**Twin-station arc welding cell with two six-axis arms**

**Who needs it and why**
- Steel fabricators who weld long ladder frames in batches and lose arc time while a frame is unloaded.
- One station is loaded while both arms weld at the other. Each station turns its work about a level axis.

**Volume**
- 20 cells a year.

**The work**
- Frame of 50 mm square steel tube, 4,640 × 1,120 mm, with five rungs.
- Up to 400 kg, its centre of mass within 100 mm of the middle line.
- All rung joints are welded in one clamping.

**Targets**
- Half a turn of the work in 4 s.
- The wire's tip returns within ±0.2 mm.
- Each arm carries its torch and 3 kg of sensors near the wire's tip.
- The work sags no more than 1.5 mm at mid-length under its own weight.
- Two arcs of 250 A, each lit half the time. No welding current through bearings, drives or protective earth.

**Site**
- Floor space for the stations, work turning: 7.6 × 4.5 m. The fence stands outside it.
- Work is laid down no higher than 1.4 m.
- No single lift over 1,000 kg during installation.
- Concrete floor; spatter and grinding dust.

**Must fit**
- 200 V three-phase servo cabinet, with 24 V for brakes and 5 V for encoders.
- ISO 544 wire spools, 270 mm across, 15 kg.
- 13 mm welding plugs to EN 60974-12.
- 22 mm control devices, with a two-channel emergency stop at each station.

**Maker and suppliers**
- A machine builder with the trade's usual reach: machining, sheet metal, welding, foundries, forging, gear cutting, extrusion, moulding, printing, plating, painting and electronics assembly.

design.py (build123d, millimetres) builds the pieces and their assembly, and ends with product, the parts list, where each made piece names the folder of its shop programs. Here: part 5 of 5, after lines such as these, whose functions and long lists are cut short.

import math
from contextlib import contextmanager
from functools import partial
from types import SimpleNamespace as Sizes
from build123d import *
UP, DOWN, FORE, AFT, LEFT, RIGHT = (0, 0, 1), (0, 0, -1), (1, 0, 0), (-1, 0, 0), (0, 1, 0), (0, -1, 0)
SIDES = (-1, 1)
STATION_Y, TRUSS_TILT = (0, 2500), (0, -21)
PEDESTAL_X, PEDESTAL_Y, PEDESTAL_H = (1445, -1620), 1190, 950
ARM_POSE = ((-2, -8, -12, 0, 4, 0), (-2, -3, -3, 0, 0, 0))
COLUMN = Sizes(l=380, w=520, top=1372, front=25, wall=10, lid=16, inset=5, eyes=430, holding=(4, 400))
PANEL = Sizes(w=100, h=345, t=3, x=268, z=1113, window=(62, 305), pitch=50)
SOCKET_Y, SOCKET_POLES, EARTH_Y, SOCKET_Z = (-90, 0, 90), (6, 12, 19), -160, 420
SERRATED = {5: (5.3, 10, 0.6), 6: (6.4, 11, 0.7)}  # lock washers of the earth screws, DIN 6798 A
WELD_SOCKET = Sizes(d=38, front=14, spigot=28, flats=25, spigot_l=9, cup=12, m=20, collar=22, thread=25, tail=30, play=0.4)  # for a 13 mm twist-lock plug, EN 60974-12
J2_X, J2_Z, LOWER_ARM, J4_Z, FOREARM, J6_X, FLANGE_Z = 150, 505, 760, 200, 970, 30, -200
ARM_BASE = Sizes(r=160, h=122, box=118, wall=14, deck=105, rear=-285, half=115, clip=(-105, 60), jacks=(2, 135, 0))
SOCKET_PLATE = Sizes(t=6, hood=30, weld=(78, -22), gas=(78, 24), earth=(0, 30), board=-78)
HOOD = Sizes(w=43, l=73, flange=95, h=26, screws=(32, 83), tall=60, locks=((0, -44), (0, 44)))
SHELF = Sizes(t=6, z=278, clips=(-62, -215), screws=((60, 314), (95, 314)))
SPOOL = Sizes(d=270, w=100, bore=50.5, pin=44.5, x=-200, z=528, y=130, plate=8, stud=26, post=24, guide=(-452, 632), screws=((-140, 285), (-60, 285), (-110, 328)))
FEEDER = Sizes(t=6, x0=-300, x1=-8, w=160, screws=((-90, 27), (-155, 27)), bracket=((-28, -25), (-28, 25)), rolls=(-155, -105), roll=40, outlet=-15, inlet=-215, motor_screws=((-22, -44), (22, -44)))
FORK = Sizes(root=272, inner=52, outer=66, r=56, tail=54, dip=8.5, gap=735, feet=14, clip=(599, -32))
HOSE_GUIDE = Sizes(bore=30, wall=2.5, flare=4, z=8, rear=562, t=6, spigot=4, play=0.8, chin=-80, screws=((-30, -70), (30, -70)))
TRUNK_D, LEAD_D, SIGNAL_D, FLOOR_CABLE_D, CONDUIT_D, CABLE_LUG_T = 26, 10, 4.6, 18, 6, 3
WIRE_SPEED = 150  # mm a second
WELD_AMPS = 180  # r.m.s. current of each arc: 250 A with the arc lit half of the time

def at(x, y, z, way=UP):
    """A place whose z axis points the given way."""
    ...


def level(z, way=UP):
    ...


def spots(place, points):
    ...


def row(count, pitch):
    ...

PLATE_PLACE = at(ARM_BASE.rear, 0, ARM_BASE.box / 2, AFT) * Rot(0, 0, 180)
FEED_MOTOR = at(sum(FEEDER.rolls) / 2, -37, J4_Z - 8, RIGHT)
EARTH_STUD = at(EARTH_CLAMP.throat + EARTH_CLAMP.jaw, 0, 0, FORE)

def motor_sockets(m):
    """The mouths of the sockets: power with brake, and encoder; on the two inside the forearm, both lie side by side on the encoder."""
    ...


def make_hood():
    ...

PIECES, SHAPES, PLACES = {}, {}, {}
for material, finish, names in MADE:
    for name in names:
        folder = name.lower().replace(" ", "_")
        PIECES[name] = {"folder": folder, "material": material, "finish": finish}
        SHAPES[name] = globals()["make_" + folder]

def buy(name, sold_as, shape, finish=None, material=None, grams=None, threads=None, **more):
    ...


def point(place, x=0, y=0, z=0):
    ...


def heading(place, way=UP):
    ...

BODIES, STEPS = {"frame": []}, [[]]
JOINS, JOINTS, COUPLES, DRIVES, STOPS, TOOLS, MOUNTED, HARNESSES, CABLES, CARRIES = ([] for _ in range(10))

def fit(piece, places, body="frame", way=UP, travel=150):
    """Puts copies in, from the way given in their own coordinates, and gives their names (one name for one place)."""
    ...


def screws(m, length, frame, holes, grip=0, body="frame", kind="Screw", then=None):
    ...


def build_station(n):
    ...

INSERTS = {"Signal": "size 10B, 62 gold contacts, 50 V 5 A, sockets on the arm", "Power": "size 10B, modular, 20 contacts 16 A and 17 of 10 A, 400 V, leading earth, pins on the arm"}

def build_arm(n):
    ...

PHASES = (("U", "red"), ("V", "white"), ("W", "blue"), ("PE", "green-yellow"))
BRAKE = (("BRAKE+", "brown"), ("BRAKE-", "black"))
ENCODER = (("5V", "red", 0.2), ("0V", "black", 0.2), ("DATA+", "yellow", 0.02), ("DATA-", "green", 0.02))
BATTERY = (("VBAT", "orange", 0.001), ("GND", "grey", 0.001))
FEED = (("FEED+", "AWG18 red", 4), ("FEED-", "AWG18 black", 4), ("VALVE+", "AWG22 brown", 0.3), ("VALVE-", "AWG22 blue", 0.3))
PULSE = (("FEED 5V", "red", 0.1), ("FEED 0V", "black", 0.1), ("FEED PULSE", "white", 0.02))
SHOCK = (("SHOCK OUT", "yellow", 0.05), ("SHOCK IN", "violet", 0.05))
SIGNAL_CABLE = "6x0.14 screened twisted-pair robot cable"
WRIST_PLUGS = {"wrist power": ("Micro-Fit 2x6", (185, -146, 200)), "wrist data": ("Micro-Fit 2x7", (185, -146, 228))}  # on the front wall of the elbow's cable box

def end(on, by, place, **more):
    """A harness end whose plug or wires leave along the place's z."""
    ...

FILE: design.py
def contacts(on, place, count, columns=6, pitch=(5, 7)):
    """The back of a socket's insert."""
    grid = [(u, v) for v in row(math.ceil(count / columns), pitch[1]) for u in row(columns, pitch[0])]
    return end(on, "solder", place, pins={str(k + 1): point(place, *grid[k]) for k in range(count)})


def breakout(frame, spot, way):
    return {"at": point(frame, *spot), "along": heading(frame, Vector(way).normalized())}


def run(frame, *via, cover=None):
    via = [point(frame, *v) if isinstance(v, tuple) else v for v in via]
    return {"via": via, "cover": cover} if cover else via


def last_put():
    return STEPS[-1][-1]["put"][-1]


def lead(name, kind, first, last, frame, *via, **more):
    """One cable between two ends."""
    HARNESSES.append({"name": name, "after": last_put(), "ends": {"a": first, "b": last}, "runs": [run(frame, "a", *via, "b")], "cables": [{"kind": kind, "from": "a", "to": "b", **more}]})


def named(prefix, leads):
    return [(f"{prefix} {net}", *rest) for net, *rest in leads]


def motor_leads(m, brake_amps):
    return [(net, colour, m.amps * (net != "PE")) for net, colour in PHASES] + [(net, colour, brake_amps) for net, colour in BRAKE]


def cores(leads, first=1, last=1):
    """Cores on neighbouring pins, from these numbers at the cable's first and last end."""
    return [[net, str(first + k), str(last + k), colour, amps] for k, (net, colour, amps) in enumerate(leads)]


def signal_cable(leads, first, first_pin, last, last_pin):
    return {"kind": SIGNAL_CABLE, "d": SIGNAL_D, "from": first, "to": last, "cores": cores(leads, first_pin, last_pin)}


def wire_headstock(n, c, servo, sockets, earth, blocks, stations):
    backs = [c * at(COLUMN.front, y, SOCKET_Z, FORE) for y in SOCKET_Y]
    power, encoder = (servo.place * mouth for mouth in motor_sockets(servo.size))
    lead(f"P{n} power", "6x4 screened servo cable", contacts(sockets[0], backs[0], 6, 3, (5, 5)), end(servo.stator, "M23 6", power), c, 670, (200, -70, 480), cores=cores(named(f"P{n}", motor_leads(servo.size, 1))))
    HARNESSES[-1]["ends"]["earth"] = end(earth, "ring M6", c * at(COLUMN.front + SERRATED[6][2], EARTH_Y, SOCKET_Z, LEFT), row=heading(c, FORE))
    HARNESSES[-1]["runs"].append(run(c, "a", 105, (COLUMN.front + 35, -115, SOCKET_Z - 15), "earth"))
    HARNESSES[-1]["wires"] = [[f"P{n} PE", "a.4", "earth.1", "4 mm2 flex green-yellow"]]
    lead(f"P{n} encoder", SIGNAL_CABLE, contacts(sockets[1], backs[1], 6, 3, (4, 4)), end(servo.encoder, "M12 8", encoder), c, 790, (260, 10, 480), d=SIGNAL_D, cores=cores(named(f"P{n}", ENCODER + BATTERY)))
    ends = {f"s{k}": contacts(block, place * level(-42, DOWN), 4, 2, (18, 26)) | {"by": "screw"} for k, (block, place) in enumerate(zip(blocks, stations))}
    holds = {f"y{k}": breakout(place, (0, -40, -90), LEFT) for k, place in enumerate(stations) if k}
    runs = [["s0", 115, "y1"]] + [[f"s{k}", 80, f"y{k}"] for k in range(1, 6)] + [run(c, f"y{k}", PANEL.pitch, f"y{k + 1}", cover="spiral") for k in range(1, 5)]
    wires = [(net, f"s0.{pin}", "yellow") for pin, net in enumerate(("STOP1 OUT", "STOP1 IN", "STOP2 OUT", "STOP2 IN"), 1)]
    for k, name in enumerate(("START", "HOLD", "READY", "JOG+", "JOG-"), 1):
        wires += [(f"{name} 24V", f"s{k}.1", "red"), (name, f"s{k}.2", "white")] + [(f"{name} LAMP", f"s{k}.3", "orange")] * (k <= 3)
    wires.append(("LAMPS 0V", "s3.4", "blue"))
    links = [[f"P{n} LAMPS 0V", f"s{k + 1}.4", f"s{k}.4", "AWG22 blue", 0.1] for k in (1, 2)]
    HARNESSES.append({"name": f"P{n} buttons", "after": last_put(), "ends": {"x": contacts(sockets[2], backs[2], len(wires), 5, (3, 3.5)), **ends}, "holds": holds,
                      "runs": runs + [run(c, "y5", 720, (200, SOCKET_Y[2], 470), "x", cover="spiral")],
                      "wires": [[f"P{n} {net}", f"x.{pin}", to, f"AWG22 {colour}", 0.1] for pin, (net, to, colour) in enumerate(wires, 1)] + links})


def wire_return(n, arm, stud, stud_place, socket, mouth):
    lug = end(stud, "ring M10", stud_place * level(0, LEFT), row=heading(stud_place))
    HARNESSES.append({"name": f"P{n} return {arm}", "after": last_put(), "ends": {"brush": lug, "socket": end(socket, "screw", mouth * level(-WELD_SOCKET.tail, DOWN), amps=400, mm2=70)},
                      "runs": [run(mouth, "brush", 650, (0, 200, -170), "socket")], "wires": [[f"P{n} WORK", "brush.1", "socket.1", "70 mm2 silicone black", WELD_AMPS]]})


def wire_earth_clamp(n, arm, studs, clamp, seat_hole):
    """The lead ends on a bare spot of a rail seat, and is long enough to lift the clamp off the work."""
    ends = {"clamp": end(studs[0], "ring M10", clamp * at(*EARTH_STUD.position, DOWN), row=heading(clamp, FORE)), "truss": end(studs[1], "ring M8", seat_hole * level(0, RIGHT), row=heading(seat_hole, DOWN))}
    way = run(clamp, "clamp", 460, (40, 0, -150), point(seat_hole, 0, -140, -30), "truss")
    HARNESSES.append({"name": f"P{n} work lead {arm}", "after": last_put(), "ends": ends, "runs": [way], "wires": [[f"P{n} WORK", "clamp.1", "truss.1", "70 mm2 silicone black", WELD_AMPS]]})


def weld_strands(a, first, last, count):
    """The welding current is shared by thin cables, which bear more twist than one thick one."""
    return [[f"{a.name} WELD", f"{first}.{k + 1}", f"{last}.{k + 1}", "16 mm2 silicone flex black", WELD_AMPS / count] for k in range(count)]


def axis_wires(a, k):
    """Net, size and current of the six wires to an arm motor's phases, earth and brake."""
    m = a.motors[k - 1].size
    gauges = [14 if m.amps > 10 else 16 if m.amps > 5 else 22] * len(PHASES) + [22] * len(BRAKE)
    return [(net, f"AWG{gauge} PTFE flex {colour}", amps) for gauge, (net, colour, amps) in zip(gauges, named(a.axes[k - 1], motor_leads(m, 0.5)))]


def encoder_leads(a, k):
    return [*named(a.axes[k - 1], ENCODER), *BATTERY]


def wrist_plugs(a, way, mate=None):
    plugs = {name: end(a.elbow, kind, a.links[3] * at(*spot, way), row=heading(a.links[3]), after=a.laid_after) for name, (kind, spot) in WRIST_PLUGS.items()}
    return {name: plug | {"mates": f"{mate}.{name}"} for name, plug in plugs.items()} if mate else plugs


def wire_wrist(a):
    """The forearm's own harness goes in before its motors, and is plugged to the arm's in the elbow's cable box."""
    elbow, fore = a.links[3:5]
    ends, wires, cables = wrist_plugs(a, RIGHT), [], []
    for k, before in ((5, 0), (6, 6)):
        servo = a.motors[k - 1]
        for name, kind, side in ((f"m{k}", "Micro-Fit 2x3", -1), (f"e{k}", "Micro-Fit 2x4", 1)):
            ends[name] = end(servo.encoder, kind, servo.place * motor_sockets(servo.size)[0] * Pos(6.5 * side, 0, 0), keyed="by the lead's length and its label")
        wires += [[net, f"wrist power.{before + pin}", f"m{k}.{pin}", size, amps] for pin, (net, size, amps) in enumerate(axis_wires(a, k), 1)]
        cables.append(signal_cable(encoder_leads(a, k), "wrist data", before + 1, f"e{k}", 1))
    runs = [*(run(elbow, name, 160, (143, -198, z), "elbow") for name, (_, (_, _, z)) in WRIST_PLUGS.items()),
            run(elbow, "elbow", 615, (104, -55, J4_Z + 5), (145, -12, J4_Z - 8), (300, 0, J4_Z - 18), (450, 35, J4_Z - 30), "fork", cover="braid"),
            run(fore, "fork", 185, (636, 36, 5), (652, 10, 36), (666, -28, 26), "m5", cover="braid"),
            run(fore, "fork", 200, (648, 38, 0), (670, 10, 35), (682, -28, 25), "e5"),
            run(fore, "fork", 150, (640, 42, -8), (625, 32, 22), "m6", cover="braid"),
            run(fore, "fork", 215, (655, 44, -10), (630, 28, 34), "e6")]
    HARNESSES.append({"name": f"Wrist {a.name}", "after": a.wrist_lead_after, "ends": ends, "holds": a.wrist_holds, "runs": runs, "wires": wires, "cables": cables})


def wire_arm(a, clips):
    base, turret, lower, elbow = a.links[:4]
    plate, p = base * PLATE_PLACE, SOCKET_PLATE
    ends = {"battery": {"board": a.board, "ref": "J1"},
            "weld in": end(a.weld_socket, "screw", plate * at(*p.weld, p.t - WELD_SOCKET.tail, DOWN), amps=400, mm2=70),
            "earth": end(a.earth, "ring M5", plate * at(*p.earth, -SERRATED[5][2], RIGHT), row=heading(plate, DOWN)),
            "gas in": end(a.gas_inlet, "fitting", plate * at(*p.gas, p.t - 16, DOWN)),
            "weld": end(a.feeder, "screw", elbow * at(FEEDER.outlet - 26, -20, J4_Z, RIGHT), amps=400, mm2=70),
            "gas": end(a.feeder, "fitting", elbow * at(FEEDER.outlet - 26, 0, J4_Z - 20, DOWN)),
            "feed": end(a.feed_motor, "M17 9", elbow * FEED_MOTOR * Rot(0, 0, -20) * at(66, 0, 16, FORE), fitted_in_place=True),
            **wrist_plugs(a, LEFT, f"Wrist {a.name}")}
    wires, cables = weld_strands(a, "weld in", "weld", 3), [{"kind": "PU hose 6x4", "d": 6, "from": "gas in", "to": "gas"}]
    for k, servo in enumerate(a.motors, 1):
        before = 6 * (k - 1)
        power, data, skipped = (f"m{k}", f"e{k}", 0) if k < 5 else (*WRIST_PLUGS, 6 * (k - 5))
        if k < 5:
            mouths = [servo.place * mouth for mouth in motor_sockets(servo.size)]
            ends[power], ends[data] = end(servo.stator, "M17 7" if k < 4 else "M12 power 6", mouths[0], fitted_in_place=True), end(servo.encoder, "M12 8", mouths[1], fitted_in_place=True, keyed="by its label")
        wires += [[net, f"power.{before + pin}", f"{power}.{skipped + pin}", size, amps] for pin, (net, size, amps) in enumerate(axis_wires(a, k), 1)]
        wires += [[net, f"battery.{2 * k - 2 + pin}", f"signal.{before + len(ENCODER) + pin}", f"AWG26 flex {colour}", amps] for pin, (net, colour, amps) in enumerate(BATTERY, 1)]
        cables.append(signal_cable(encoder_leads(a, k), "signal", before + 1, data, skipped + 1))
    used = 6 * len(a.motors)
    wires.append([f"{a.name} PE", f"power.{used + 1}", "earth.1", "AWG14 flex green-yellow", 0])
    wires += [[net, f"signal.{used + pin}", f"feed.{pin}", size + " PTFE flex", amps] for pin, (net, size, amps) in enumerate(named(a.name, FEED), 1)]
    cables.append(signal_cable(named(a.name, PULSE + SHOCK), "signal", used + len(FEED) + 1, "feed", len(FEED) + 1))
    for name, socket, side, count in zip(("signal", "power"), a.bulkheads, SIDES, (used + len(FEED + PULSE + SHOCK), used + 1)):
        ends[name] = contacts(socket, plate * at(side * p.hood, 0, p.t - 10, DOWN), count)
    holds = {**clips, "split": breakout(turret, (0, SHELF.clips[0] - 22, SHELF.z + SHELF.t + 2 + TRUNK_D / 2), RIGHT),
             "foot": breakout(base, (-165, 0, ARM_BASE.clip[1] - TRUNK_D / 2 - 2), FORE), "rear": breakout(elbow, (35, -92, 154), (-1, 1, 0))}
    back = ((-4, -122, 312), (16, -112, 334), (20, -80, 330))
    runs = [["signal", 125, "foot"], ["power", 125, "foot"], ["earth", 140, "foot"], run(base, "battery", 190, (-215, -85, 60), (-215, -40, 25), "foot"), ["weld in", 133, "foot"], ["gas in", 150, "foot"],
            run(base, "foot", 61, "base", cover="sleeve"),
            # J1's turn is spread over a loop that hangs in the pedestal; without a sleeve, each cable twists by itself
            run(base, "base", 1500, (-56, 0, -10), (-56, 0, -400), (0, 0, -460), (56, 0, -400), (30, 0, -60), (0, 0, 150), (0, 5, 240), "well"),
            run(turret, "well", 22, "split", 133, "shelf", cover="sleeve"),
            run(turret, "split", 255, *back, (45, -35, 340), (50, 0, 370), "m1", cover="sleeve"),
            run(turret, "split", 465, *back, (20, -40, 355), (15, -15, 420), "e1"),
            run(turret, "split", 460, *back, (5, 30, 340), (-20, 80, 430), (-15, 108, 495), "m2", cover="sleeve"),
            run(turret, "split", 580, *back, (-10, 40, 340), (-28, 100, 420), (10, 165, 495), "e2"),
            run(turret, "shelf", 610, (10, -330, 315), (80, -380, 420), (135, -290, 560), "low", cover="sleeve"),
            run(lower, "low", 257, "high", cover="sleeve"),
            run(lower, "high", 630, (0, -275, 620), (30, -355, 770), point(elbow, 110, -325, 135), "gland", cover="sleeve"),
            run(elbow, "gland", 195, (128, -150, 148), (86, -120, 150), "rear", cover="sleeve"),
            run(elbow, "rear", 132, (-25, -65, 195), "weld"),
            run(elbow, "rear", 150, (-25, -20, 140), "gas"),
            run(elbow, "rear", 72, "feed", cover="sleeve"),
            run(elbow, "rear", 112, (6, -45, 158), "m4", cover="sleeve"),
            run(elbow, "rear", 155, (-12, -40, 160), (-30, 0, 160), "e4"),
            run(elbow, "rear", 330, (-10, 10, 140), (-75, 60, 140), (-118, 112, 125), "m3", cover="sleeve"),
            run(elbow, "rear", 380, (-5, 20, 135), (-70, 65, 150), (-88, 155, 100), "e3"),
            *(run(elbow, "gland", 205, (142, -140, 152), (174, -108, z - 35), name, cover="braid") for name, (_, (_, _, z)) in WRIST_PLUGS.items())]
    HARNESSES.append({"name": f"Arm {a.name}", "after": a.laid_after, "ends": ends, "holds": holds, "runs": runs, "wires": wires, "cables": cables})


def wire_torch(a, laid_after, fittings):
    """The hose pack: welding cable, the shock sensor's pair, and the gas hose, in which the wire's steel spiral liner lies. It takes J4's twist; J6's stays in the swivel."""
    fore, wrist = a.links[4:6]
    pins = ((0, -4), (0, 4), (4.5, -1), (4.5, 1))
    ends = {name: end(f.terminal, "screw", f.back, amps=400, mm2=70, pins={str(k): point(f.back, *pin) for k, pin in enumerate(pins, 1)}) for name, f in fittings.items()}
    holds = {f"{name} boot": {"by": f.boot, "after": f.boot, "at": point(f.back, z=20), "along": heading(f.back)} for name, f in fittings.items()}
    way = run(fore, "feeder", 18, "feeder boot", 1080, (200, 3, 5), (HOSE_GUIDE.rear, 0, HOSE_GUIDE.z), (FORK.gap, 0, HOSE_GUIDE.z), (900, 0, 30), point(wrist, J6_X - 8, 0, -50), "torch boot", 18, "torch", cover="sleeve")
    switch = [[net, f"feeder.{pin}", f"torch.{pin}", f"AWG26 flex {colour}", amps] for pin, (net, colour, amps) in enumerate(named(a.name, SHOCK), 3)]
    HARNESSES.append({"name": f"Torch {a.name}", "after": laid_after, "ends": ends, "holds": holds, "runs": [way], "wires": weld_strands(a, "feeder", "torch", 2) + switch,
                      "cables": [{"kind": "PA hose 8x6 with steel spiral liner, bore 1.8", "d": 8, "from": "feeder", "to": "torch"}]})


def wire_to_cabinet(a):
    """Two cables drop to the floor, and go on along the aisle to the cabinets."""
    base = a.links[0]
    near = heading(base, RIGHT)[1]
    for side, (name, insert), kind in zip(SIDES, INSERTS.items(), ("screened twisted-pair flex robot cable, 34 cores", "flex robot cable, 37 cores")):
        place = base * PLATE_PLACE * at(side * SOCKET_PLATE.hood, 0, SOCKET_PLATE.t + HOOD.h)
        hood = fit(buy(f"{name} hood", f"heavy-duty hood plug, screw-locked, {insert}", make_hood, "grey paint", "aluminium A380", 320), place)
        screws(4, 16, place, spots(level(-1), HOOD.locks))
        y, floor = -side * SOCKET_PLATE.hood, FLOOR_CABLE_D / 2 - PEDESTAL_H
        lead(f"Floor cable {a.name} {name.lower()}", kind, end(a.bulkheads[side > 0], "heavy-duty", place * level(HOOD.tall + 20), drawn=hood, keyed="by the insert's kind and gender"),
             {"by": "open", "at": point(base, -1100, y + 150 * near, floor), "out": heading(base, FORE)},
             base, 1420, (-540, y, -60), (-640, y + 30 * near, -600), (-850, y + 120 * near, floor + 40), d=FLOOR_CABLE_D)


# ---------------------------------------------------------------- the job
# Both arms weld a rung at the first station while the second levels its work; then they change sides, and the first turns its work over.
# Each step: seconds, arc on, P1, P2, the six axes of arm A, the six of arm B.

JOB = (
    (1.0, False, 0, 0, (44, 8, -12, -5, 25, 82), (-54, 1, -20, 4, 15, -87)),
    (0.4, False, 0, 0, (37.0, 11.4, -21.0, -5.6, 41.4, 82.7), (-45.5, -0.1, -33.0, 5.6, 34.6, -83.6)),
    (0.6, True, 0, 0, (37.1, 8.4, -22.0, -6.4, 43.3, 76.6), (-45.7, -4.5, -34.6, 6.8, 37.6, -74.6)),
    (0.7, True, 0, 0, (35.6, 10.2, -20.5, -6.9, 46.3, 73.9), (-43.8, -3.7, -34.5, 8.0, 42.0, -70.1)),
    (0.4, False, 0, 0, (24, 1, -16, 24, 46, 105), (-30, -17, -32, -24, 44, -43)),
    (0.9, False, 30, 0, (-48, 15, -5, 6, 25, -77), (56, 7, -12, -4, 15, 82)),
    (0.4, False, 50, 0, (-41.1, 16.6, -14.8, 6.5, 40.6, -77.5), (49.5, 6.4, -26.0, -5.7, 33.8, 79.5)),
    (0.6, True, 80, 0, (-41.3, 13.7, -15.9, 7.7, 42.4, -71.3), (49.9, 2.5, -27.8, -7.2, 36.8, 70.9)),
    (0.7, True, 120, 0, (-39.9, 15.3, -14.4, 8.5, 45.2, -68.3), (48.0, 3.2, -27.4, -8.7, 40.8, 66.7)),
    (0.4, False, 140, 0, (-29, 6, -11, -22, 47, -105), (35, -11, -27, 24, 45, 43)),
    (0.8, False, 180, 0, *ARM_POSE),
)


def show():
    steps, fed = [], 0
    for seconds, arc, *tilts, first, second in JOB:
        fed += arc * seconds * WIRE_SPEED
        move = {f"P{n}": tilt - drawn for n, (tilt, drawn) in enumerate(zip(tilts, TRUSS_TILT), 1)}
        for name, angles, pose in zip("AB", (first, second), ARM_POSE):
            move |= {f"{name} J{k}": round(angle - drawn, 1) for k, (angle, drawn) in enumerate(zip(angles, pose), 1)}
            move |= {f"{name} feed": round(math.degrees(2 * fed / FEEDER.roll)), f"{name} spool": -round(math.degrees(2 * fed / SPOOL.d))}
        steps.append({"move": move, "seconds": seconds, "steady": arc})
    return steps


def depth(joint):
    return 1 + sum(depth(j) for j in JOINTS if j["moves"] == joint["on"])


def stage(pair):
    return 1 + sum(stage(c) for c in COUPLES if c["follows"] == pair["drive"])


def copies(piece):
    shape = SHAPES[piece]()
    return [place * shape for place in PLACES[piece]]


if __name__ == "__main__":
    for station in (1, 2):
        build_station(station)
    for arm in (0, 1):
        build_arm(arm)
    assembly = Compound(children=[
        *copies("Base beam"),  # Base beam
        *copies("Base rib"),  # Base rib
        *copies("Base end"),  # Base end
        *copies("Column pad"),  # Column pad
        *copies("Deck"),  # Deck
        *copies("Lug"),  # Lug
        *copies("Lug gusset"),  # Lug gusset
        *copies("Nut M16"),  # Nut M16
        *copies("Bolt M16x50"),  # Bolt M16x50
        *copies("Floor pad"),  # Floor pad
        *copies("Floor anchor 190"),  # Floor anchor 190
        *copies("Washer M16"),  # Washer M16
        *copies("Column foot"),  # Column foot
        *copies("Head plate"),  # Head plate
        *copies("Column side"),  # Column side
        *copies("Button side"),  # Button side
        *copies("Column back"),  # Column back
        *copies("Column top"),  # Column top
        *copies("Set screw M10x10"),  # Set screw M10x10
        *copies("Eye bolt"),  # Eye bolt
        *copies("Lock pin"),  # Lock pin
        *copies("Screw M8x25"),  # Screw M8x25
        *copies("Positioner reducer case"),  # Positioner reducer case
        *copies("Positioner reducer carrier"),  # Positioner reducer carrier
        *copies("Positioner reducer input"),  # Positioner reducer input
        *copies("Positioner reducer main bearing"),  # Positioner reducer main bearing
        *copies("Positioner reducer seal"),  # Positioner reducer seal
        *copies("Motor adapter"),  # Motor adapter
        *copies("Screw M8x55"),  # Screw M8x55
        *copies("Set screw M8x10"),  # Set screw M8x10
        *copies("Screw M12x50"),  # Screw M12x50
        *copies("Faceplate"),  # Faceplate
        *copies("Faceplate skirt"),  # Faceplate skirt
        *copies("Insulating pilot"),  # Insulating pilot
        *copies("Screw M16x50"),  # Screw M16x50
        *copies("Positioner motor stator"),  # Positioner motor stator
        *copies("Positioner motor rotor"),  # Positioner motor rotor
        *copies("Positioner motor brake"),  # Positioner motor brake
        *copies("Positioner motor encoder"),  # Positioner motor encoder
        *copies("Screw M8x45"),  # Screw M8x45
        *copies("Screw M12x40"),  # Screw M12x40
        *copies("Round socket 6"),  # Round socket 6
        *copies("Round socket 12"),  # Round socket 12
        *copies("Round socket 19"),  # Round socket 19
        *copies("Button plate"),  # Button plate
        *copies("Stop button"),  # Stop button
        *copies("Start button"),  # Start button
        *copies("Hold button"),  # Hold button
        *copies("Ready button"),  # Ready button
        *copies("Jog button"),  # Jog button
        *copies("Contact block"),  # Contact block
        *copies("Screw M5x12"),  # Screw M5x12
        *copies("Lock washer M6"),  # Lock washer M6
        *copies("Bright screw M6x12"),  # Bright screw M6x12
        *copies("Column cover"),  # Column cover
        *copies("Screw M6x12"),  # Screw M6x12
        *copies("Screw M16x40"),  # Screw M16x40
        *copies("Screw M16x70"),  # Screw M16x70
        *copies("Head insulator"),  # Head insulator
        *copies("Chord"),  # Chord
        *copies("Truss tie"),  # Truss tie
        *copies("Plan brace"),  # Plan brace
        *copies("Truss post"),  # Truss post
        *copies("Diagonal"),  # Diagonal
        *copies("Rail seat"),  # Rail seat
        *copies("Truss end"),  # Truss end
        *copies("End block"),  # End block
        *copies("Insulating bush M16"),  # Insulating bush M16
        *copies("Screw M16x110"),  # Screw M16x110
        *copies("Tail plate"),  # Tail plate
        *copies("Tail insulator"),  # Tail insulator
        *copies("Tail housing"),  # Tail housing
        *copies("Insulating bush M12"),  # Insulating bush M12
        *copies("Washer M12"),  # Washer M12
        *copies("Tail seal"),  # Tail seal
        *copies("Tail shaft"),  # Tail shaft
        *copies("Bearing 22216 outer ring"),  # Bearing 22216 outer ring
        *copies("Bearing 22216 inner ring"),  # Bearing 22216 inner ring
        *copies("Circlip"),  # Circlip
        *copies("Tail cap"),  # Tail cap
        *copies("Grease nipple"),  # Grease nipple
        *copies("Tail rear seal"),  # Tail rear seal
        *copies("Slip disc"),  # Slip disc
        *copies("Conical washer"),  # Conical washer
        *copies("Screw M8x30"),  # Screw M8x30
        *copies("Brush holder"),  # Brush holder
        *copies("Brush spring"),  # Brush spring
        *copies("Return brush"),  # Return brush
        *copies("Spring pin 4x36"),  # Spring pin 4x36
        *copies("Screw M10x20"),  # Screw M10x20
        *copies("Wide washer"),  # Wide washer
        *copies("Screw M8x70"),  # Screw M8x70
        *copies("Return cover"),  # Return cover
        *copies("Socket bush"),  # Socket bush
        *copies("Welding socket"),  # Welding socket
        *copies("Socket cup"),  # Socket cup
        *copies("Socket nut"),  # Socket nut
        *copies("Pilot plug"),  # Pilot plug
        *copies("Tail shim"),  # Tail shim
        *copies("Long rail"),  # Long rail
        *copies("Slot bar 7"),  # Slot bar 7
        *copies("Slot bar 5"),  # Slot bar 5
        *copies("Slot bar 2"),  # Slot bar 2
        *copies("Cross rail"),  # Cross rail
        *copies("Slot bar 4"),  # Slot bar 4
        *copies("Tee plate"),  # Tee plate
        *copies("Corner plate"),  # Corner plate
        *copies("Fish plate"),  # Fish plate
        *copies("Bright screw M8x20"),  # Bright screw M8x20
        *copies("Push block"),  # Push block
        *copies("Locator"),  # Locator
        *copies("Bright screw M8x70"),  # Bright screw M8x70
        *copies("Bright screw M8x65"),  # Bright screw M8x65
        *copies("Bright screw M8x25"),  # Bright screw M8x25
        *copies("Work frame"),  # Work frame
        *copies("Set screw M12x40"),  # Set screw M12x40
        *copies("Toggle clamp base"),  # Toggle clamp base
        *copies("Toggle clamp lever"),  # Toggle clamp lever
        *copies("Toggle clamp grip"),  # Toggle clamp grip
        *copies("Bright screw M8x18"),  # Bright screw M8x18
        *copies("Earth clamp frame"),  # Earth clamp frame
        *copies("Earth clamp spindle"),  # Earth clamp spindle
        *copies("Bright screw M10x16"),  # Bright screw M10x16
        *copies("Bright screw M8x16"),  # Bright screw M8x16
        *copies("Floor plate"),  # Floor plate
        *copies("Pedestal post"),  # Pedestal post
        *copies("Pedestal gusset"),  # Pedestal gusset
        *copies("Pedestal top"),  # Pedestal top
        *copies("Dowel 12x35"),  # Dowel 12x35
        *copies("Floor anchor 165"),  # Floor anchor 165
        *copies("Turret"),  # Turret
        *copies("J1 seal"),  # J1 seal
        *copies("J1 reducer case"),  # J1 reducer case
        *copies("J1 reducer carrier"),  # J1 reducer carrier
        *copies("J1 reducer input"),  # J1 reducer input
        *copies("J1 reducer main bearing"),  # J1 reducer main bearing
        *copies("J1 reducer seal"),  # J1 reducer seal
        *copies("J1 wheel"),  # J1 wheel
        *copies("Screw M5x30"),  # Screw M5x30
        *copies("Screw M10x45"),  # Screw M10x45
        *copies("Main motor stator"),  # Main motor stator
        *copies("Main motor rotor"),  # Main motor rotor
        *copies("Main motor brake"),  # Main motor brake
        *copies("Main motor encoder"),  # Main motor encoder
        *copies("J1 pinion"),  # J1 pinion
        *copies("Cable tube"),  # Cable tube
        *copies("Arm base"),  # Arm base
        *copies("Screw M12x45"),  # Screw M12x45
        *copies("J2 reducer case"),  # J2 reducer case
        *copies("J2 reducer carrier"),  # J2 reducer carrier
        *copies("J2 reducer input"),  # J2 reducer input
        *copies("J2 reducer main bearing"),  # J2 reducer main bearing
        *copies("J2 reducer seal"),  # J2 reducer seal
        *copies("Screw M10x40"),  # Screw M10x40
        *copies("Cable shelf"),  # Cable shelf
        *copies("Screw M6x16"),  # Screw M6x16
        *copies("Lower arm"),  # Lower arm
        *copies("Elbow"),  # Elbow
        *copies("J4 rear seal"),  # J4 rear seal
        *copies("Grommet"),  # Grommet
        *copies("J3 reducer case"),  # J3 reducer case

        *copies("J3 reducer carrier"),  # J3 reducer carrier
        *copies("J3 reducer input"),  # J3 reducer input
        *copies("J3 reducer main bearing"),  # J3 reducer main bearing
        *copies("J3 reducer seal"),  # J3 reducer seal
        *copies("Screw M8x35"),  # Screw M8x35
        *copies("Elbow motor stator"),  # Elbow motor stator
        *copies("Elbow motor rotor"),  # Elbow motor rotor
        *copies("Elbow motor brake"),  # Elbow motor brake
        *copies("Elbow motor encoder"),  # Elbow motor encoder
        *copies("J4 gearhead case"),  # J4 gearhead case
        *copies("J4 gearhead output"),  # J4 gearhead output
        *copies("J4 gearhead input"),  # J4 gearhead input
        *copies("J4 pinion"),  # J4 pinion
        *copies("Screw M5x20"),  # Screw M5x20
        *copies("Roll motor stator"),  # Roll motor stator
        *copies("Roll motor rotor"),  # Roll motor rotor
        *copies("Roll motor brake"),  # Roll motor brake
        *copies("Roll motor encoder"),  # Roll motor encoder
        *copies("Screw M5x16"),  # Screw M5x16
        *copies("Washer M10"),  # Washer M10
        *copies("Screw M10x35"),  # Screw M10x35
        *copies("Forearm"),  # Forearm
        *copies("Harness clip 10"),  # Harness clip 10
        *copies("Wrist"),  # Wrist
        *copies("J5 reducer case"),  # J5 reducer case
        *copies("J5 reducer carrier"),  # J5 reducer carrier
        *copies("J5 reducer input"),  # J5 reducer input
        *copies("Screw M4x16"),  # Screw M4x16
        *copies("Sealing cap"),  # Sealing cap
        *copies("Wrist liner"),  # Wrist liner
        *copies("J6 seal"),  # J6 seal
        *copies("J6 gearhead case"),  # J6 gearhead case
        *copies("J6 gearhead output"),  # J6 gearhead output
        *copies("J6 gearhead input"),  # J6 gearhead input
        *copies("J6 pinion"),  # J6 pinion
        *copies("Offset shaft"),  # Offset shaft
        *copies("Bearing 608 outer ring"),  # Bearing 608 outer ring
        *copies("Bearing 608 inner ring"),  # Bearing 608 inner ring
        *copies("Mitre gear"),  # Mitre gear
        *copies("Set screw M3x4"),  # Set screw M3x4
        *copies("Screw M3x10"),  # Screw M3x10
        *copies("Dowel 4x16"),  # Dowel 4x16
        *copies("Wrist cap"),  # Wrist cap
        *copies("Bearing RA5008 outer ring"),  # Bearing RA5008 outer ring
        *copies("Bearing RA5008 inner ring"),  # Bearing RA5008 inner ring
        *copies("Bearing retainer"),  # Bearing retainer
        *copies("Bearing 688 outer ring"),  # Bearing 688 outer ring
        *copies("Bearing 688 inner ring"),  # Bearing 688 inner ring
        *copies("Tool flange"),  # Tool flange
        *copies("Wrist tube"),  # Wrist tube
        *copies("J6 wheel"),  # J6 wheel
        *copies("J6 scissor spring"),  # J6 scissor spring
        *copies("J6 split wheel"),  # J6 split wheel
        *copies("Wheel sleeve M3"),  # Wheel sleeve M3
        *copies("Washer M3"),  # Washer M3
        *copies("Screw M3x25"),  # Screw M3x25
        *copies("Screw M4x25"),  # Screw M4x25
        *copies("Bearing 6810 outer ring"),  # Bearing 6810 outer ring
        *copies("Bearing 6810 inner ring"),  # Bearing 6810 inner ring
        *copies("Trunnion"),  # Trunnion
        *copies("Cross shaft"),  # Cross shaft
        *copies("Motor plate"),  # Motor plate
        *copies("Bend motor stator"),  # Bend motor stator
        *copies("Bend motor rotor"),  # Bend motor rotor
        *copies("Bend motor brake"),  # Bend motor brake
        *copies("Bend motor encoder"),  # Bend motor encoder
        *copies("Screw M4x10"),  # Screw M4x10
        *copies("Pulley"),  # Pulley
        *copies("Set screw M4x6"),  # Set screw M4x6
        *copies("Belt 675"),  # Belt 675
        *copies("Wrist motor stator"),  # Wrist motor stator
        *copies("Wrist motor rotor"),  # Wrist motor rotor
        *copies("Wrist motor brake"),  # Wrist motor brake
        *copies("Wrist motor encoder"),  # Wrist motor encoder
        *copies("Belt 840"),  # Belt 840
        *copies("Hose guide"),  # Hose guide
        *copies("Button screw M4x14"),  # Button screw M4x14
        *copies("Roll shaft"),  # Roll shaft
        *copies("Roll cartridge"),  # Roll cartridge
        *copies("Bearing 6820 outer ring"),  # Bearing 6820 outer ring
        *copies("Bearing 6820 inner ring"),  # Bearing 6820 inner ring
        *copies("J4 seal"),  # J4 seal
        *copies("Roll tube"),  # Roll tube
        *copies("Edge bush"),  # Edge bush
        *copies("J4 wheel"),  # J4 wheel
        *copies("J4 scissor spring"),  # J4 scissor spring
        *copies("J4 split wheel"),  # J4 split wheel
        *copies("Wheel sleeve M8"),  # Wheel sleeve M8
        *copies("Washer M8"),  # Washer M8
        *copies("Screw M8x140"),  # Screw M8x140
        *copies("Screw M6x30"),  # Screw M6x30
        *copies("Feeder bracket"),  # Feeder bracket
        *copies("Feeder body"),  # Feeder body
        *copies("Feeder motor"),  # Feeder motor
        *copies("Feeder roll"),  # Feeder roll
        *copies("Screw M5x35"),  # Screw M5x35
        *copies("Screw M6x25"),  # Screw M6x25
        *copies("Spool bracket"),  # Spool bracket
        *copies("Guide post"),  # Guide post
        *copies("Screw M10x30"),  # Screw M10x30
        *copies("Wire guide"),  # Wire guide
        *copies("Spool axle"),  # Spool axle
        *copies("Spool hub"),  # Spool hub
        *copies("Spool"),  # Spool
        *copies("Wire coil"),  # Wire coil
        *copies("Spool nut"),  # Spool nut
        *copies("Shoulder cap"),  # Shoulder cap
        *copies("Button screw M4x10"),  # Button screw M4x10
        *copies("Elbow cap"),  # Elbow cap
        *copies("Wall clip 10"),  # Wall clip 10
        *copies("Socket plate"),  # Socket plate
        *copies("Signal socket"),  # Signal socket
        *copies("Power socket"),  # Power socket
        *copies("Screw M4x8"),  # Screw M4x8
        *copies("Lock washer M5"),  # Lock washer M5
        *copies("Bright screw M5x6"),  # Bright screw M5x6
        *copies("Gas fitting"),  # Gas fitting
        *copies("Harness clip 26"),  # Harness clip 26
        *copies("Screw M6x8"),  # Screw M6x8
        *copies("Box lid"),  # Box lid
        *copies("Cable gland"),  # Cable gland
        *copies("Battery hatch"),  # Battery hatch
        *copies("Standoff"),  # Standoff
        *copies("Battery board"),  # Battery board
        *copies("Screw M3x6"),  # Screw M3x6
        *copies("Guard spacer"),  # Guard spacer
        *copies("Cable guard"),  # Cable guard
        *copies("Screw M6x70"),  # Screw M6x70
        *copies("Prong cover"),  # Prong cover
        *copies("Dowel 4x12"),  # Dowel 4x12
        *copies("Torch mount"),  # Torch mount
        *copies("Shock sensor"),  # Shock sensor
        *copies("Torch connector"),  # Torch connector
        *copies("Swivel housing"),  # Swivel housing
        *copies("Union nut"),  # Union nut
        *copies("Pack boot"),  # Pack boot
        *copies("Torch neck"),  # Torch neck
        *copies("Set screw M5x16"),  # Set screw M5x16
        *copies("Set screw M5x10"),  # Set screw M5x10
        *copies("Contact tip"),  # Contact tip
        *copies("Gas nozzle"),  # Gas nozzle
        *copies("Screw M4x12"),  # Screw M4x12
        *copies("Feeder connector"),  # Feeder connector
        *copies("Screw M16x65"),  # Screw M16x65
        *copies("Signal hood"),  # Signal hood
        *copies("Power hood"),  # Power hood
    ])
    product = {
        "name": "Twin-station arc welding cell with two six-axis arms",
        "yearly": 20,
        "pieces": {name: PIECES[name] for name in PLACES},
        "bodies": BODIES,
        "joins": JOINS,
        "joints": sorted(JOINTS, key=depth),
        "stops": STOPS,
        "couples": sorted(COUPLES, key=stage),
        "drives": DRIVES,
        "tools": TOOLS,
        "harnesses": HARNESSES,
        "cables": CABLES,
        "order": STEPS[0],
        "show": show(),
        "carries": CARRIES,
        "stands": False,
        "mounted": MOUNTED,
        "spec": {"grams": 5300000, "volts": 200},  # the mass is an estimate: two 280 kg arms with welding sets, pedestals and two stations
    }
